**Background**

A beauty-accessory brand needs an eyelash curler for its own range: a hand tool that bends the upper lashes upward by pinching them for a few seconds between a curved edge and a soft pad. Users hold it in one hand in front of a mirror, close to the open eye. They carry it in a make-up bag and replace the pad every few months.

**Goals**

- Take at least 28 mm of lash line, measured along the lid, in one squeeze. Adult lids follow an arc of 17 to 23 mm radius and are higher in the middle than at the corners.
- Open by at least 7 mm at the lashes. It must open by itself when released, in any position, and this may cost the user no more than 1 N of squeeze when shut.
- Press the lashes with at least 20 N from a 6 N squeeze.
- Keep thumb and index finger no more than 90 mm apart, centre to centre, when open.

**Constraints**

- Volume: 500,000 a year.
- Factory cost: at most €1.10, pad included.
- Mass: at most 30 g.
- Size at rest: within 125 × 120 × 40 mm.
- Strength: a 10 N squeeze leaves no lasting bend.
- Life: 5,000 squeezes, pad excepted.
- Pads: it takes the refills on sale, which are 2.5 to 3 mm wide, 3 to 4 mm high and 32 to 35 mm long along their curve. The user changes them without a tool.
- Environment: tears, make-up and wipes with alcohol.
- Safety: no edge may cut lashes.

# The design

## What the eye and the hand ask for

The jaws need an arc about 30 mm long, 7 mm of opening and 20 N of pinch, from a hand that gives 6 N. Force and travel both come from one lever, so they compete. The tool rests open, so the size limit applies to the open state.

The load case is a 10 N pinch along the line between the thumb and finger loops. That line passes 50.6 mm from the lever's pivot.

## A jaw that rises almost square

| Choice | Option | Result |
|---|---|---|
| Jaw path | Two hinged jaws, pivot 30 mm away | 7 mm of opening turns the jaw 13°. Over a lash arc 6.8 mm deep, middle and ends then open 1.6 mm differently. |
| | The same, held to 4° of turn | The pivot sits 100 mm from the jaws; with handles it is too long for the 125 mm limit. |
| | **Jaw sliding on two posts** | It travels 8.1 mm and tilts by less than 4°. |
| Frame | Zinc casting | It yields near 220 MPa, so the posts must grow, and flash must come off the sliding faces. |
| | **Two bent wires** | The posts are the frame, and the drawn wire is already a smooth guide. |
| Opening | Coil springs on the posts | Shut, only 3.7 mm is left between the jaw's eye floor and the plate, and the springs stand beside the lashes. |
| | **Hairpin spring on the pivot** | It stays out of the lash opening. |

The posts stand 34 mm apart, which makes the jaw 38.3 mm wide over its eyes and leaves 2 mm between each post and a 35 mm refill. At 32 mm apart only 0.1 mm would be left. At 36 mm apart it would be 40.3 mm wide, over the limit.

The trough follows a radius of 19.5 mm and the upper plate one of 19.7 mm, near the middle of the lids' range. In an 18 mm trough the shortest refill, 32 mm long and 3 mm wide, would take only 27.6 mm of a 23 mm lid; here it takes 28.1 mm. The price is that the plate's ends stand about 2 mm off a 17 mm lid. On a 23 mm lid the middle stands about 1.3 mm off, or more where the sleeves round the posts meet the skin first. Both stay open: the brand must say whether one curve may serve all lids, or a second plate and jaw are needed. Plate and pad climb at 19° toward the middle, following the lid's arch.

## Choosing the short arm

The pivot sits 11.5 mm from the link hole.

- Pinch: 6 N × 50.6 / 11.5 = 26 N at the link, and 44 N in the 10 N load case.
- A 16 mm arm gives only 19 N from the same 6 N.
- A 7 mm arm needs 60° of swing for 7 mm of opening and puts the loops 92 mm apart.
- At 11.5 mm, a swing of 42° gives 8.1 mm, with the loops 81 mm apart.

A U-shaped link, welded under the jaw, runs through both lever wires. Its bottom follows an arc, so the jaw tilts as it slides. The guide holes are only 0.5 mm long with 0.3 mm of play, and 4° uses 0.04 mm of that.

## Wire that is strong enough and light enough

Both handles are pairs of 2.3 mm S355 wire, each wire with a section modulus of 1.19 mm³.

- Lever, where the round wire begins behind the pivot: 10 N × 46 mm / (2 × 1.19) = 193 MPa.
- Legs, at the bracket's lower edge: 10 N × 34.4 mm / (2 × 1.19) = 144 MPa.
- Fork, if the plate gave the posts no help: 22 N × 15.9 mm / 1.19 = 294 MPa.

All are under 355 MPa. With 2 mm wire the fork sum reaches about 450 MPa. With 3 mm wire the four wires grow from 12 to 21 g and the tool passes 30 g.

Cost decides the metal. Stainless wire and strip need no plating but cost about three times as much per kilogram, and would still need polishing. Plated carbon steel it is.

## A pivot that holds tight and turns free

A folded bracket grips both legs and carries the pivot between two cheeks, 4.8 mm apart. The lever pair is 4.6 mm wide, which leaves 0.1 mm a side. An ear folded in from each cheek stops the lever at 42°.

A plain rivet would pull the cheeks on to the lever when set. This one has a 2.3 mm shank with a shoulder against the rear cheek and a 1.6 mm tail set beyond it. The lever's holes are 2.4 mm.

The lever wires are flattened to 0.92 mm at the pivot, flush with their outer sides. That leaves 2.76 mm between them for the spring's coil, which is 2.68 mm wide. The spring is 0.6 mm wire on a 4 mm mean diameter with 3.4 turns: 190,000 × 0.6⁴ / (64 × 4 × 3.4) = 28 N·mm per radian. Wound 44° when shut, the coil gives about 22 N·mm, or 0.4 N at the finger loop. The legs are also set with a bow, to keep some load on at the open stop.

## Holding any refill

The trough is 2.4 mm wide inside, so every refill from 2.5 mm up is squeezed and needs no glue. Its walls are at most 2.2 mm deep, so even a 3 mm pad stands about 1 mm proud.

## Materials and processes at 500,000 a year

| Piece | Material | Process and what it asks |
|---|---|---|
| Legs, lever wires | S355 wire, 2.3 mm, nickel-chrome | CNC wire former: straights between bends, ends pinched flat |
| Link | S355 wire, 1.6 mm, nickel-chrome | Wire former: bends that the lever's holes can pass |
| Bracket | S355 strip, 0.8 mm, nickel-chrome | Progressive die as an open U, crimped at assembly |
| Upper plate | S355 strip, 0.8 mm, nickel-chrome | Multi-slide: one thickness; tumbling rounds the lash edge to 0.2 mm |
| Lower jaw | DC01, 0.5 mm, nickel-chrome | Drawn, trimmed, then pierced: a radius at the floor |
| Rivet | C10C, nickel | Cold headed, set orbitally |
| Spring | Stainless 301 | Spring former, then stress relief |
| Pad | Silicone, 45 Shore A | Moulded; flash line low, inside the trough |
| Grips | ABS, black | Moulded round the wires: mid-plane parting, 1.5° draft |

Moulding the grips on saves fitting and gluing them. Each wire ends in a 4.5 mm wide spade that keeps the grip from pulling off. No piece is a catalogue part; the pad is made to the common refill size.

## Order of assembly

1. Lay the legs in a jig, slide the open bracket up, crimp and spot weld it.
2. Thread both lever wires on to the link and weld their tails together. Weld the link under the jaw.
3. Drop the jaw over the posts, with the lever between the cheeks.
4. Push the plate on to the post tips and weld it. The jaw is now captive.
5. Plate the metalwork.
6. Mould on the grips, which must not go through the plating baths.
7. Push the spring up between the flats, its tips into pockets in the grips, and set the rivet through its coil.
8. Press in the pad.

## Check against the brief

| Target | Verdict |
|---|---|
| 28 mm of lash line | Met: with a 34 mm pad 31 mm of edge, and at least 30 mm on any of the lids; with the shortest refill on the flattest lid 28.1 mm |
| Lids of 17 to 23 mm radius | To be tested; the plate stands about 1.3 mm or more off the middle of the flattest, and its ends about 2 mm off the tightest; a second curve is for the brand to decide |
| 7 mm opening | Met: 8.1 mm, and 7.6 mm with a 4 mm refill, or 7.4 mm once the link's play in its holes is taken off |
| Opens by itself, any position | To be tested; estimated 7 N·mm left at the stop against 3.4 N·mm of weight |
| Up to 1 N for opening | To be tested; calculated 0.4 N |
| 20 N on the lashes from 6 N | To be tested; 26 N at the link, less about 2 N for the spring and unmeasured friction |
| Loops within 90 mm | Met: 81 mm |
| €1.10 | Not costed; served by plated carbon steel, one wire size for both handles and moulded-on grips; pieces, plating and assembly have to be priced |
| 30 g | To be weighed; estimated 27 g |
| 125 × 120 × 40 mm at rest | Met: about 109 × 104 × 38 mm |
| No lasting bend at 10 N | To be tested; sums stay under 355 MPa, link and welds not proven, and their sums are due before release |
| 5,000 squeezes | To be tested |
| Refills, changed by hand | Met for size: 0.1 to 0.6 mm of squeeze; removal to be tested |
| Tears, make-up, alcohol | To be tested; the plating is thin in seams and holes (if they rust, the steel must become stainless), and ABS under stress needs an alcohol test |
| No cutting edge | Plate's lash edge rounded to 0.2 mm; the lower jaw's trimmed rim isn't rounded in the model yet and must be; to be tested on lashes |

Weak spots still open:

- The grips are still about 16 mm apart when the jaws meet, so nothing limits a hard pinch. The lever passes 355 MPa from about 18 N, the fork without the plate's help from about 12 N, and the link's knees perhaps earlier. The grips need a stop between them, which the model lacks.
- Forcing the grips together may also cost the spring some preload; the same stop must prevent it.
- A sideways knock on the finger grip can bend the open bracket; first local yield is estimated at only 3 N. It needs thicker strip or a tie between the cheeks.
- A lever hole at the wide end of its tolerance doubles the pivot play to about 0.2 mm; if the jaws then meet unevenly, that tolerance must be narrowed.
- The solid grips may sink slightly at their thickest places, which would then have to be cored out.

design.py (build123d, millimetres) builds the pieces and their assembly, and ends with product, the parts list, where each made piece names the folder of its shop programs. Its other words: bodies: what moves as one, the first standing still; joins: how the copies of a body hold; joints: a tree, each at 0 in the pose drawn; holds_by: the pair that keeps a setting, or hand, or load; flexible: thin and springy; stops: copies that meet at the end of a range; loops: pins that close a linkage; springs: their two ends; order: each copy with the way it comes from, and how far; show: about six seconds of the product at work; stands: false if it is held, hung or bolted down; set: formed after fitting; along: threaded on before the wire is fixed; yearly: how many are made in a year; spec: the ratings, loads, sizes and flows of such a product; tolerances: datums, sizes and fits that matter, by piece.

FILE: design.py
"""Eyelash curler: plated wire frame, pivot bracket, return spring and two moulded grips."""
from math import acos, asin, atan2, cos, degrees, hypot, radians, sin, sqrt, tan

from build123d import *


# Frame: heights along the stem, from the top of the thumb grip
WIRE_D = 2.3
FLAT_T, FLAT_W, FLAT_BLEND = 0.4 * WIRE_D, 1.96 * WIRE_D, 1.2 * WIRE_D  # where the wire is pressed flat
LEG_TAIL, LEVER_TAIL, SPADE_L, WIRE_CHAMFER = 33, 37, 3, 0.25  # each wire ends inside its grip in a flat spade
STEM_AT, STEM_LEAN = (16.4, 0, 38.2), 18
FORK_Z, FORK_R, KNEE_Z, KNEE_R = 24.5, 3.5, 36, 9
SPAN, POST_L, POST_TILT = 34, 29.5, 11

# Jaws: heights along the posts, from the underside of the lower jaw's eyes
JAW_Z = 19  # above the knees
ARC_R, SLANT, SLANT_X, SLANT_R = 19.5, 19, -1.8, 3
EYE_D, EYE_H, EYE_BLEND, RIM_H, RIM_SLANT = 4.3, 1.7, 4, 2.7, 27
JAW_T, FLOOR_R, GUIDE_D = 0.5, 0.4, 2.6  # the trough's wall, floor and guide holes
PAD_W, PAD_H, PAD_L, PAD_R = 2.7, 3.5, 34, 0.6  # the usual refill pad
TROUGH_W = 2.4  # squeezes any refill from 2.5 to 3 wide
PLATE_R, SLEEVE_H, TOP_SLANT = 19.7, 6.3, 27
LASH_R = 0.2  # tumbled round, so that the edge bends lashes and doesn't cut them
SHOULDER_X, SHOULDER_L, SHOULDER_H, SHOULDER_R = -2.2, 0.7, 1.3, 2
PLATE_T, PLATE_FLAT, CURL = 0.8, 0.85, 260  # each end is crooked in and curled round its post

# Lever and link: lengths from the pivot
PIVOT = (-13, 0, 31)
ARM_RISE, CRANK, CRANK_R = 36, 47, 7
ARM_L, TIP_L, FLAT_L, HEEL_L, HANDLE_L = 11.5, 14, 18.2, 10.5, 22
TIP_R = 0.6  # the wire former crops the nose square, and tumbling rounds its corners
PIVOT_D, LINK_HOLE, PLAY = 2.4, 2, 0.1  # the lever's holes and its play on the rivet
LINK_D, LINK_R, LINK_W, FOOT_R = 1.6, 1.8, 6, 2.4
PIN_W = 8.6  # the link widens at the bottom, to run straight through both flats
LINK_KNEE_X, LINK_KNEE_Z, LINK_KNEE_R = -9.7, -3.3, 6
FOOT_FROM, FOOT_TO = 14, 29  # degrees along the jaw's arc
OPEN, BITE = 42, 4  # degrees from shut: back to the bracket's ears, and on into the pad

# Bracket and shoulder rivet
BRACKET_T, BAND_Z, BAND_H = 0.8, 13.5, 8.5
CHEEK_W, CHEEK_TOP_R, CHEEK_GAP, CRIMP = 5, 2.4, 4.8, 35
BELLY_LEAN, BELLY_R, THROAT_LEAN, THROAT_R = 12, 7.5, 15, 2
EAR_H, EAR_GAP = 3, 0.8  # an ear folds in from each cheek, under the lever
HEAD_D, HEAD_H, HEAD_RIM = 3.4, 0.8, 0.2
STUB_D, SET_D, SET_H = 1.6, 2.6, 0.7  # the rivet's tail in the rear cheek

# Return spring
SPRING_D, LEG_RADII = 0.6, (12, 5)
COIL_R, COIL_PITCH, COIL_TURNS = 2, 0.605, 3  # close wound, on the rivet between the lever's flats
LEG_ANGLES, LEG_LENGTHS = (90, 70), (5.5, 10)  # how the lever's and the frame's leg leave the coil
LEG_LANDS, LEG_SEAT = (10.5, 13.5), 2.7  # each leg joins its two wires above the grip, and ends in its pocket
WOUND, BOWED = 44, 14  # degrees by which the coil and each leg open out when free

# Grips: depths from the top face
GRIP_W, GRIP_T, GRIP_TAPER = 8.6, 7.6, 2
GRIP_EDGE, GRIP_CORNER, NECK_R = 1.5, 2, 3.5
LOOP_X, LOOP_Z = 10.6, -22
THUMB_LOOP, THUMB_OPENING = (28, 21.5, 21, 9), (21, 15, 18, 6)  # length, width, flank radius, corner radius
FINGER_LOOP, FINGER_OPENING = (28.5, 21.5, 23, 9), (22, 15, 21, 6)
HOOK_X, HOOK_R, HOOK_T, HOOK_BACK_R = 8.2, 7.5, 4.2, 11
GATE_Z, GATE_D, GATE_H = -20, 2, 0.15  # each grip's gate mark
DRAFT = 1.5  # to each side of the parting
POCKET_X, POCKET_W, POCKET_DEPTH, POCKET_LEAD = 1.4, 1, 3, 15  # for the spring's tip

STEM = Pos(STEM_AT) * Rot(Y=STEM_LEAN)
POSTS = Pos(Z=KNEE_Z) * Rot(Y=-POST_TILT)
JAWS = STEM * POSTS * Pos(Z=JAW_Z)
ARM = STEM * Pos(PIVOT) * Rot(Y=-ARM_RISE)
THROAT = Pos(PIVOT) * Rot(Y=-THROAT_LEAN)
HANDLE = Pos(X=-HEEL_L) * Rot(Y=90 - CRANK) * Pos(Z=-HANDLE_L)
FLOOR = Plane(Pos(SLANT_X, 0, JAW_T) * Rot(Y=SLANT))
POST_ANGLE = degrees(asin(SPAN / 2 / ARC_R))
PAD_ANGLE = degrees((PAD_L - PAD_W) / 2 / ARC_R)
PAD_Z = JAW_T + PAD_H / cos(radians(SLANT))
GROOVE = sqrt((WIRE_D + SPRING_D) ** 2 - WIRE_D**2) / 2  # where a spring leg lies between two wires
WRAP_R, FOLD_R, CHEEK_Y = (WIRE_D + BRACKET_T) / 2, 1.5 * BRACKET_T, (CHEEK_GAP + BRACKET_T) / 2  # to the middle of the bracket's strip


def at(place, x=0, y=0, z=0):
    return (place * Pos(x, y, z)).position


def rod(path, d):
    """Round wire along a path."""
    with BuildPart() as wire:
        with BuildSketch(Plane(path @ 0, z_dir=path % 0)):
            Circle(d / 2)
        sweep(path=path)
    return wire.part


def leg_path(side):
    stem, post = side * WIRE_D / 2, side * SPAN / 2
    return [(0, stem, -LEG_TAIL), (0, stem, FORK_Z), at(POSTS, y=post), at(POSTS, y=post, z=POST_L)], [FORK_R, KNEE_R]


def flattened(length, shift=0):
    """A wire's end pressed flat, from its tip at z = 0 up to where it is round again."""
    root, neck = Pos(0, shift, length), Pos(Z=length + FLAT_BLEND)
    with BuildPart() as end:
        with BuildSketch(neck):
            Circle(WIRE_D / 2)
        with BuildSketch(root):
            Circle(hypot(FLAT_W, FLAT_T) / 2)
        loft()
        with BuildSketch(neck):
            Rectangle(FLAT_W, WIRE_D)
        with BuildSketch(root) as flat:
            Rectangle(FLAT_W, FLAT_T)
        loft(mode=Mode.INTERSECT)
        extrude(flat.sketch, -length)
    return end.part


def frame_leg(side):
    (tip, *corners), radii = leg_path(side)
    with BuildPart() as leg:
        with BuildLine() as path:
            FilletPolyline(at(Pos(tip), z=SPADE_L + FLAT_BLEND), *corners, radius=radii)
        add(rod(path.wire(), WIRE_D))
        chamfer(leg.faces().sort_by(Axis.Z)[-1].edges(), WIRE_CHAMFER)
        add(Pos(tip) * flattened(SPADE_L))
    return leg.part


def make_front_leg():
    return frame_leg(-1)


def make_rear_leg():
    return frame_leg(1)


def lever_wire(side):
    """Its flat is flush with its outer side, which leaves room for the spring's coil between the pair."""
    with BuildPart() as lever:
        with BuildLine() as path:
            FilletPolyline((TIP_L - FLAT_L - FLAT_BLEND, 0, 0), (-HEEL_L, 0, 0), at(HANDLE, z=SPADE_L + FLAT_BLEND - LEVER_TAIL), radius=CRANK_R)
        add(rod(path.wire(), WIRE_D))
        add(HANDLE * Pos(Z=-LEVER_TAIL) * flattened(SPADE_L))
        add(Pos(X=TIP_L) * Rot(Y=-90) * flattened(FLAT_L, side * (WIRE_D - FLAT_T) / 2))
        fillet(lever.edges().filter_by(Axis.Y).group_by(Axis.X)[-1], TIP_R)
        with BuildSketch(Plane.XZ):
            Circle(PIVOT_D / 2)
            with Locations((ARM_L, 0)):
                Circle(LINK_HOLE / 2)
        extrude(amount=WIRE_D, both=True, mode=Mode.SUBTRACT)
    return lever.part


def make_lever_wire():
    return lever_wire(-1)


def make_rear_lever_wire():
    return lever_wire(1)


def eyelid(radius, angle):
    """An arc, so many degrees to each side, of a circle through both posts."""
    centre = Plane((sqrt(radius**2 - SPAN**2 / 4), 0, 0), x_dir=(-1, 0, 0), z_dir=(0, 0, -1))
    return Edge.make_circle(radius, centre, -angle, angle)


def link_path():
    """From one foot under the jaw down through the lever and up to the other."""
    pin = at(JAWS.inverse() * ARM, ARM_L)
    feet = FLOOR.offset(-JAW_T * cos(radians(SLANT)) - LINK_D / 2)
    half = [(pin.X, PIN_W / 2, pin.Z), (LINK_KNEE_X, LINK_W / 2, LINK_KNEE_Z)]
    half += [feet.intersect(Axis(eyelid(ARC_R, angle) @ 1, (0, 0, 1))) for angle in (FOOT_FROM, FOOT_TO)]
    return [(x, -y, z) for x, y, z in half[::-1]] + half, [FOOT_R, LINK_KNEE_R, LINK_R, LINK_R, LINK_KNEE_R, FOOT_R]


def make_link():
    corners, radii = link_path()
    with BuildPart() as link:
        with BuildLine() as path:
            FilletPolyline(corners, radius=radii)
        add(rod(path.wire(), LINK_D))
        chamfer(link.faces().filter_by(GeomType.PLANE).edges(), WIRE_CHAMFER)
    return link.part


def above(z, slant):
    """The room over a level that is square to the posts and climbs toward the middle of the arc."""
    far = SLANT_X - SPAN
    with BuildPart() as room:
        with BuildSketch(Plane.XZ) as side:
            Polygon((SPAN, z), (SPAN, SPAN), (far, SPAN), (far, z + SPAN * tan(radians(slant))), (SLANT_X, z), align=None)
            fillet(side.vertices().sort_by_distance((SLANT_X, z))[0], SLANT_R)
        extrude(amount=SPAN, both=True)
    return room.part


def trough(wall):
    """The inside of the lower jaw grown by wall, with its sides run on upward."""
    with BuildPart() as form:
        with BuildSketch() as plan:
            SlotArc(eyelid(ARC_R, POST_ANGLE), TROUGH_W + 2 * wall)
            with GridLocations(0, SPAN, 1, 2):
                Circle(EYE_D / 2 - JAW_T + wall)
            fillet(plan.vertices().filter_by(lambda corner: corner.X < PAD_W / 2), EYE_BLEND - wall)
        extrude(amount=SPAN / 2, both=True)
        add(above(JAW_T - wall, SLANT), mode=Mode.INTERSECT)
        fillet(form.edges().filter_by(lambda edge: edge.bounding_box().max.Z < SPAN / 4), FLOOR_R + wall)
    return form.part


def make_lower_jaw():
    with BuildPart() as jaw:
        add(trough(JAW_T))
        add(trough(0), mode=Mode.SUBTRACT)
        add(above(RIM_H, SLANT), mode=Mode.SUBTRACT)
        add(above(EYE_H, RIM_SLANT), mode=Mode.SUBTRACT)
        with GridLocations(0, SPAN, 1, 2):
            Hole(GUIDE_D / 2)
    return jaw.part


def make_pad():
    with BuildPart() as pad:
        with BuildSketch():
            SlotArc(eyelid(ARC_R, PAD_ANGLE), PAD_W)
        extrude(amount=SPAN / 2)
        split(bisect_by=FLOOR)
        split(bisect_by=FLOOR.offset(PAD_H), keep=Keep.BOTTOM)
        fillet(pad.faces().filter_by(GeomType.PLANE).edges(), PAD_R)
    return pad.part


def plate_bends():
    """Mid-thickness radius and angle of half the arc, the crook and the curl, so that the curl centres on the post."""
    crook, curl = 1.5 * PLATE_T, (WIRE_D + PLATE_T) / 2
    near, far = hypot(PLATE_R - crook, PLATE_FLAT), hypot(crook + curl, PLATE_FLAT)
    near_skew, far_skew = atan2(PLATE_FLAT, PLATE_R - crook), atan2(PLATE_FLAT, crook + curl)
    arc = asin(SPAN / 2 / PLATE_R) - acos((near**2 + PLATE_R**2 - far**2) / (2 * near * PLATE_R)) - near_skew
    turn = acos((PLATE_R**2 - near**2 - far**2) / (2 * near * far)) + near_skew - far_skew
    return [(PLATE_R, degrees(arc)), (crook, degrees(turn)), (curl, -CURL)]


def plate_edges():
    """The lash edge and the top edge from the side, as x and z from the sleeves to past the middle."""
    top, run = PAD_Z + SLEEVE_H, SPAN / 2
    x, z = SHOULDER_X - SHOULDER_L, top + SHOULDER_H
    return ([(WIRE_D, PAD_Z), (SLANT_X, PAD_Z), (SLANT_X - run, PAD_Z + run * tan(radians(SLANT)))],
            [(WIRE_D, top), (SHOULDER_X, top), (x, z), (x - run, z + run * tan(radians(TOP_SLANT)))])


def make_upper_plate():
    (arc, *bends), (lash, top) = plate_bends(), plate_edges()
    with BuildLine() as plan:
        add(end := eyelid(*arc))
        flat = PolarLine(end @ 1, PLATE_FLAT, direction=end % 1)
        for radius, angle in bends:
            end = JernArc(flat @ 1, flat % 1, radius, -angle)
            flat = PolarLine(end @ 1, PLATE_FLAT, direction=end % 1)
        mirror(plan.edges().filter_by_position(Axis.Y, WIRE_D, SPAN), Plane.XZ)
    skin = Shell.extrude(plan.wire().offset_2d(PLATE_T / 2, side=Side.RIGHT, closed=False), (0, 0, SPAN))
    with BuildPart() as plate:
        with BuildSketch(Plane.XZ) as side:
            Polygon(*top, *lash[::-1], align=None)
            fillet(side.vertices().sort_by_distance(top[2])[0], SHOULDER_R)
        band = extrude(amount=SPAN, both=True, mode=Mode.PRIVATE)
        add(Solid.thicken(Shell((skin & band).faces()), PLATE_T))
        fillet(plate.edges().filter_by(lambda edge: edge.length > SPAN / 2).sort_by(Axis.Z)[:2], LASH_R)
    return plate.part


def cheek_corners():
    """Belly, both top corners and throat of the arm that carries the pivot: x, z, radius."""
    half, top = CHEEK_W / 2, BAND_Z + BAND_H
    left, right = [at(THROAT, side * half, 0, half) for side in (-1, 1)]
    belly = left.X + (left.Z - BAND_Z) * tan(radians(BELLY_LEAN))
    throat = right.X + (right.Z - top) * tan(radians(THROAT_LEAN))
    return [(belly, BAND_Z, BELLY_R), (left.X, left.Z, CHEEK_TOP_R), (right.X, right.Z, CHEEK_TOP_R), (throat, top, THROAT_R)]


def ear_top():
    """How far along the throat the lever's flats land on the ears."""
    dip = radians(OPEN + THROAT_LEAN - ARM_RISE)
    return -FLAT_W / 2 / cos(dip) - (CHEEK_W / 2 + 2 * BRACKET_T) * tan(dip)


def crimped_line():
    """The middle of the strip: round the legs, in behind them, and out again to each cheek."""
    with BuildLine() as line:
        end = Line((WRAP_R, 0), (WRAP_R, WIRE_D / 2))
        end = JernArc(end @ 1, end % 1, WRAP_R, 90 + CRIMP)
        end = JernArc(end @ 1, end % 1, FOLD_R, -2 * CRIMP)
        out = end @ 1 + (end % 1) * (CHEEK_Y - (end @ 1).Y) / sin(radians(CRIMP))
        FilletPolyline(end @ 1, out, (PIVOT[0] - CHEEK_W, CHEEK_Y), radius=FOLD_R)
        mirror(about=Plane.XZ)
    return line.wire()


def folded_strip(line):
    """The bracket, bent along a line."""
    with BuildPart() as bracket:
        with BuildSketch():
            make_face(line.offset_2d(BRACKET_T / 2).edges())
        extrude(amount=PIVOT[2] + CHEEK_W, dir=(0, 0, 1))
        with BuildSketch(Plane.XZ) as side:
            Polygon((CHEEK_W, BAND_Z), (CHEEK_W, BAND_Z + BAND_H), *[corner[:2] for corner in cheek_corners()[::-1]], align=None)
            for x, z, radius in cheek_corners():
                fillet(side.vertices().sort_by_distance((x, z))[0], radius)
        extrude(amount=CHEEK_GAP, both=True, mode=Mode.INTERSECT)
        with BuildSketch(Plane(THROAT).offset(ear_top())):
            with BuildLine():
                FilletPolyline((0, CHEEK_Y), *[(CHEEK_W / 2 + FOLD_R, y) for y in (CHEEK_Y, EAR_GAP / 2)], radius=FOLD_R)
            trace(line_width=BRACKET_T)
            mirror(about=Plane.XZ)
        extrude(amount=EAR_H, dir=-Plane(THROAT).z_dir)
        for d, way in ((PIVOT_D, 1), (STUB_D, -1)):
            with BuildSketch(Plane.XZ), Locations((PIVOT[0], PIVOT[2])):
                Circle(d / 2)
            extrude(amount=way * CHEEK_GAP, mode=Mode.SUBTRACT)
    return bracket.part


def make_bracket():
    return folded_strip(crimped_line())


def make_rivet():
    """As set: the shank bears in the front cheek, and its shoulder seats on the rear one, so the lever stays free."""
    shoulder, back = -BRACKET_T - CHEEK_GAP, -2 * BRACKET_T - CHEEK_GAP
    head, shank, stub = HEAD_D / 2, (PIVOT_D - PLAY) / 2, STUB_D / 2
    with BuildPart() as rivet:
        with BuildSketch(Plane.XZ):
            with BuildLine():
                TangentArc((0, HEAD_H), (head, HEAD_RIM), tangent=(1, 0))
                Polyline((head, HEAD_RIM), (head, 0), (shank, 0), (shank, shoulder), (stub, shoulder), (stub, back), (SET_D / 2, back))
                TangentArc((0, back - SET_H), (SET_D / 2, back), tangent=(1, 0))
                Line((0, HEAD_H), (0, back - SET_H))
            make_face()
        revolve()
    return rivet.part


def spring_path():
    """The coil, and the corners of the lever's leg and the frame's, each from its tip to the coil."""
    width = COIL_PITCH * (COIL_TURNS + sum(LEG_ANGLES) / 360)
    axis = Plane(Vector(PIVOT) - (0, width / 2, 0), x_dir=at(Rot(Y=-LEG_ANGLES[0]), z=1), z_dir=(0, 1, 0))
    coil = axis * Edge.make_helix(COIL_PITCH, width, COIL_R)
    grips, legs = (STEM.inverse() * ARM * HANDLE, Pos()), []
    for end, way, grip, angle, length, lands in zip((coil @ 0, coil @ 1), (-1, 1), grips, LEG_ANGLES, LEG_LENGTHS, LEG_LANDS):
        tail = [at(grip, -way * GROOVE, 0, z) for z in (-LEG_SEAT, lands)]
        legs.append([*tail, end + at(Rot(Y=way * angle), way * length), end])
    return coil, *legs


def make_return_spring():
    coil, lever_side, frame_side = spring_path()
    with BuildLine() as path:
        FilletPolyline(lever_side, radius=LEG_RADII)
        add(coil)
        FilletPolyline(frame_side[::-1], radius=LEG_RADII[::-1])
    return rod(path.wire(), SPRING_D)


def oval(length, width, flank, corner):
    with BuildSketch() as shape:
        Rectangle(2 * width, length)
        for side in (-1, 1):
            with Locations((side * (flank - width / 2), 0)):
                Circle(flank, mode=Mode.INTERSECT)
        fillet(shape.edges().filter_by(GeomType.LINE).vertices(), corner)
    return shape.sketch


def tails(depth):
    """The two wires that a grip is moulded round: side by side they keep it from turning, and their spades from pulling off."""
    with BuildPart() as tail:
        add(Pos(Z=-depth) * flattened(SPADE_L))
        extrude(tail.faces().sort_by(Axis.Z)[-1], depth)
    return [Pos(Y=side * WIRE_D / 2) * tail.part for side in (-1, 1)]


def pocket():
    """Keeps the spring's tip in the groove between the wires."""
    mouth = POCKET_X + POCKET_DEPTH * tan(radians(POCKET_LEAD))
    with BuildPart() as core:
        with BuildSketch(Plane.XZ):
            Polygon((0, 0), (-mouth, 0), (-POCKET_X, -POCKET_DEPTH), (0, -POCKET_DEPTH), align=None)
        extrude(amount=POCKET_W / 2, both=True)
    return core.part


def grip_body(loop, opening, tail, hook):
    half, top, foot = GRIP_W / 2, LOOP_Z + loop[0] / 2, LOOP_Z - loop[0] / 2
    end = foot - 2 * HOOK_R - HOOK_T if hook else foot
    with BuildPart() as grip:
        with BuildSketch(Plane.XZ) as side:
            Polygon((-half, 0), (-half, foot), (LOOP_X, foot), (LOOP_X, top), (half, top), (half, 0), align=None)
            if hook:
                Polygon((-half, foot), (-half, end), (HOOK_X, end), (HOOK_X, foot), align=None)
                with Locations((HOOK_X, foot - HOOK_R)):
                    Circle(HOOK_R, mode=Mode.SUBTRACT)
                with Locations((HOOK_X, end + HOOK_T / 2)):
                    Circle(HOOK_T / 2)
            fillet(side.vertices().group_by(Axis.Y)[-1], GRIP_CORNER)
            fillet(side.vertices().sort_by_distance((half, top))[0], NECK_R)
            fillet(side.vertices().sort_by_distance((-half, end))[0], HOOK_BACK_R if hook else GRIP_CORNER)
            with Locations((LOOP_X, LOOP_Z)):
                add(oval(*loop))
                add(oval(*opening), mode=Mode.SUBTRACT)
        extrude(amount=GRIP_T)
        draft(grip.faces().filter_by(Axis.Y, reverse=True), Plane.XZ, DRAFT)
        split(bisect_by=Plane.XZ.rotated((0, 0, GRIP_TAPER)).offset(GRIP_T / 2), keep=Keep.BOTTOM)
        fillet(grip.faces().sort_by(Axis.Y)[0].edges(), GRIP_EDGE)
        mirror(about=Plane.XZ)
        with BuildSketch(Plane((-half, 0, GATE_Z), z_dir=(-1, 0, 0))):  # gate mark
            Circle(GATE_D / 2)
        extrude(amount=GATE_H, both=True)
        add([*tails(tail), pocket()], mode=Mode.SUBTRACT)
    return grip.part


def make_thumb_grip():
    return grip_body(THUMB_LOOP, THUMB_OPENING, LEG_TAIL, hook=False)


def make_finger_grip():
    return grip_body(FINGER_LOOP, FINGER_OPENING, LEVER_TAIL, hook=True)


if __name__ == "__main__":
    assembly = Compound(children=[
        STEM * make_front_leg(),  # Front leg-1
        STEM * make_rear_leg(),  # Rear leg-1
        STEM * make_bracket(),  # Bracket-1
        STEM * make_thumb_grip(),  # Thumb grip-1
        STEM * make_return_spring(),  # Return spring-1
        JAWS * make_upper_plate(),  # Upper plate-1
        JAWS * make_lower_jaw(),  # Lower jaw-1
        JAWS * make_pad(),  # Pad-1
        JAWS * make_link(),  # Link-1
        ARM * Pos(Y=-CHEEK_GAP / 2 - BRACKET_T) * Rot(X=90) * make_rivet(),  # Rivet-1
        ARM * Pos(Y=-WIRE_D / 2) * make_lever_wire(),  # Lever wire-1
        ARM * Pos(Y=WIRE_D / 2) * make_rear_lever_wire(),  # Rear lever wire-1
        ARM * HANDLE * Rot(Z=180) * make_finger_grip(),  # Finger grip-1
    ])

UP_POSTS, OFF_STEM, DOWN_STEM, DOWN_HANDLE = Plane(JAWS).z_dir, Plane(STEM).x_dir, -Plane(STEM).z_dir, -Plane(ARM * HANDLE).z_dir
LEGS, LEVER_WIRES = ["Front leg-1", "Rear leg-1"], ["Lever wire-1", "Rear lever wire-1"]
LEVER_TIP, FRAME_TIP = [at(STEM, *leg[0]) for leg in spring_path()[1:]]
product = {
    "name": "Eyelash curler",
    "yearly": 500000,

    "pieces": {
        "Front leg": {"folder": "front_leg", "material": "structural steel S355", "finish": "chrome"},
        "Rear leg": {"folder": "rear_leg", "material": "structural steel S355", "finish": "chrome"},
        "Lever wire": {"folder": "lever_wire", "material": "structural steel S355", "finish": "chrome"},
        "Rear lever wire": {"folder": "rear_lever_wire", "material": "structural steel S355", "finish": "chrome"},
        "Link": {"folder": "link", "material": "structural steel S355", "finish": "chrome"},
        "Bracket": {"folder": "bracket", "material": "structural steel S355", "finish": "chrome", "set": True},
        "Upper plate": {"folder": "upper_plate", "material": "structural steel S355", "finish": "chrome"},
        "Lower jaw": {"folder": "lower_jaw", "material": "steel DC01", "finish": "chrome"},
        "Rivet": {"folder": "rivet", "material": "cold-heading steel C10C", "finish": "nickel", "set": True},
        # The spring's stress relief and the post-cure of the pad (45 Shore A) are notes on their process sheets
        "Return spring": {"folder": "return_spring", "material": "stainless spring steel 301", "finish": "stainless steel", "flexible": True},
        "Pad": {"folder": "pad", "material": "silicone", "finish": "black rubber"},
        "Thumb grip": {"folder": "thumb_grip", "material": "ABS", "finish": "black plastic"},
        "Finger grip": {"folder": "finger_grip", "material": "ABS", "finish": "black plastic"},
    },
    "bodies": {
        "frame": [*LEGS, "Bracket-1", "Upper plate-1", "Rivet-1", "Thumb grip-1"],
        "lever": [*LEVER_WIRES, "Finger grip-1"],
        "jaw": ["Lower jaw-1", "Pad-1", "Link-1"],
    },
    "joins": [
        *[[piece, leg, "weld"] for piece in ("Bracket-1", "Upper plate-1") for leg in LEGS],  # spot welds, in a jig that sets the span
        [*LEVER_WIRES, "weld"],  # two spot welds on the tails, with a pin through the pivot holes
        ["Link-1", "Lower jaw-1", "weld"],  # a resistance weld at each foot
        ["Rivet-1", "Bracket-1", "stake"],
        ["Pad-1", "Lower jaw-1", "press"],  # a refill: it peels out by hand
        *[["Thumb grip-1", leg, "overmould"] for leg in LEGS],
        *[["Finger grip-1", wire, "overmould"] for wire in LEVER_WIRES],
    ],
    "joints": [
        # Drawn shut. Nothing latches it there: let go, the spring opens it to its stop.
        {"name": "open", "type": "hinge", "on": "frame", "moves": "lever", "at": at(ARM), "axis": [0, 1, 0],
         "range": [-BITE, OPEN], "holds_by": "posed"},
        # The short eyes let the jaw tilt a little as the lever's tip runs on its arc.
        {"name": "jaw", "type": "turn-slide", "on": "frame", "moves": "jaw", "at": at(JAWS, z=JAW_T / 2), "axis": UP_POSTS, "about": [0, 1, 0]},
    ],
    "loops": [{"between": ["jaw", "lever"], "at": at(ARM, ARM_L), "axis": [0, 1, 0]}],
    "stops": [{"joint": "open", "at": OPEN, "between": ["Lever wire-1", "Bracket-1"]},
              # A soft stop: pad and plate touch at 0, and the bite beyond that grows with the squeeze
              {"joint": "open", "at": -BITE, "between": ["Pad-1", "Upper plate-1"]}],
    "springs": [{"copy": "Return spring-1", "from": ["frame", FRAME_TIP], "to": ["lever", LEVER_TIP]}],
    "order": [
        {"put": ["Front leg-1"]},
        {"put": ["Rear leg-1"], "from": [0, 1, 0], "travel": 20},
        {"put": ["Bracket-1"], "path": [OFF_STEM * WIRE_D, DOWN_STEM * 80]},  # over the spades as an open U, then crimped
        {"group": "linkage", "steps": [
            {"put": ["Link-1"]},
            *[{"put": [wire], "along": "Link-1"} for wire in LEVER_WIRES],
            {"put": ["Lower jaw-1"], "from": UP_POSTS, "travel": 20}]},
        {"put": ["@linkage"], "from": UP_POSTS, "travel": 80},
        {"put": ["Upper plate-1"], "from": UP_POSTS, "travel": 20},
        {"put": ["Thumb grip-1"], "from": DOWN_STEM, "travel": 40},  # both are moulded on after all the above is plated
        {"put": ["Finger grip-1"], "from": DOWN_HANDLE, "travel": 40},
        # With both grips in a nest, the spring goes up between the flats; let go, its tips slide down the grooves into the pockets.
        {"put": ["Return spring-1"], "path": [DOWN_STEM * -POCKET_DEPTH, (DOWN_STEM + DOWN_HANDLE) * 50]},
        {"put": ["Rivet-1"], "from": [0, -1, 0], "travel": 25},  # behind a pointed pilot pin, which lines up flats and coil
        # The pad goes over the rim into the trough with the jaws open; its way is given with them shut
        {"put": ["Pad-1"], "path": [UP_POSTS * 2.5, FLOOR.x_dir * -30]},
    ],
    "show": [{"move": {"open": angle}, "seconds": seconds} for angle, seconds in ((OPEN, 1.2), (-BITE, 1.5), (-BITE, 1), (OPEN, 1), (0, 1.3))],
    "stands": False,  # held in the hand
    "tolerances": {wire: {"features": [{"at": [0, 0, 0], "d": PIVOT_D, "size": "H12"}]} for wire in ("Lever wire", "Rear lever wire")},  # as pierced
    "spec": {"size": [None, 38, 107],
             "work": [{"drive": "open", "by": "finger", "out": "jaw.slide", "travel": 8, "newtons": 20}],
             "loads": [{"joint": "open", "newtons": 10}]},
}
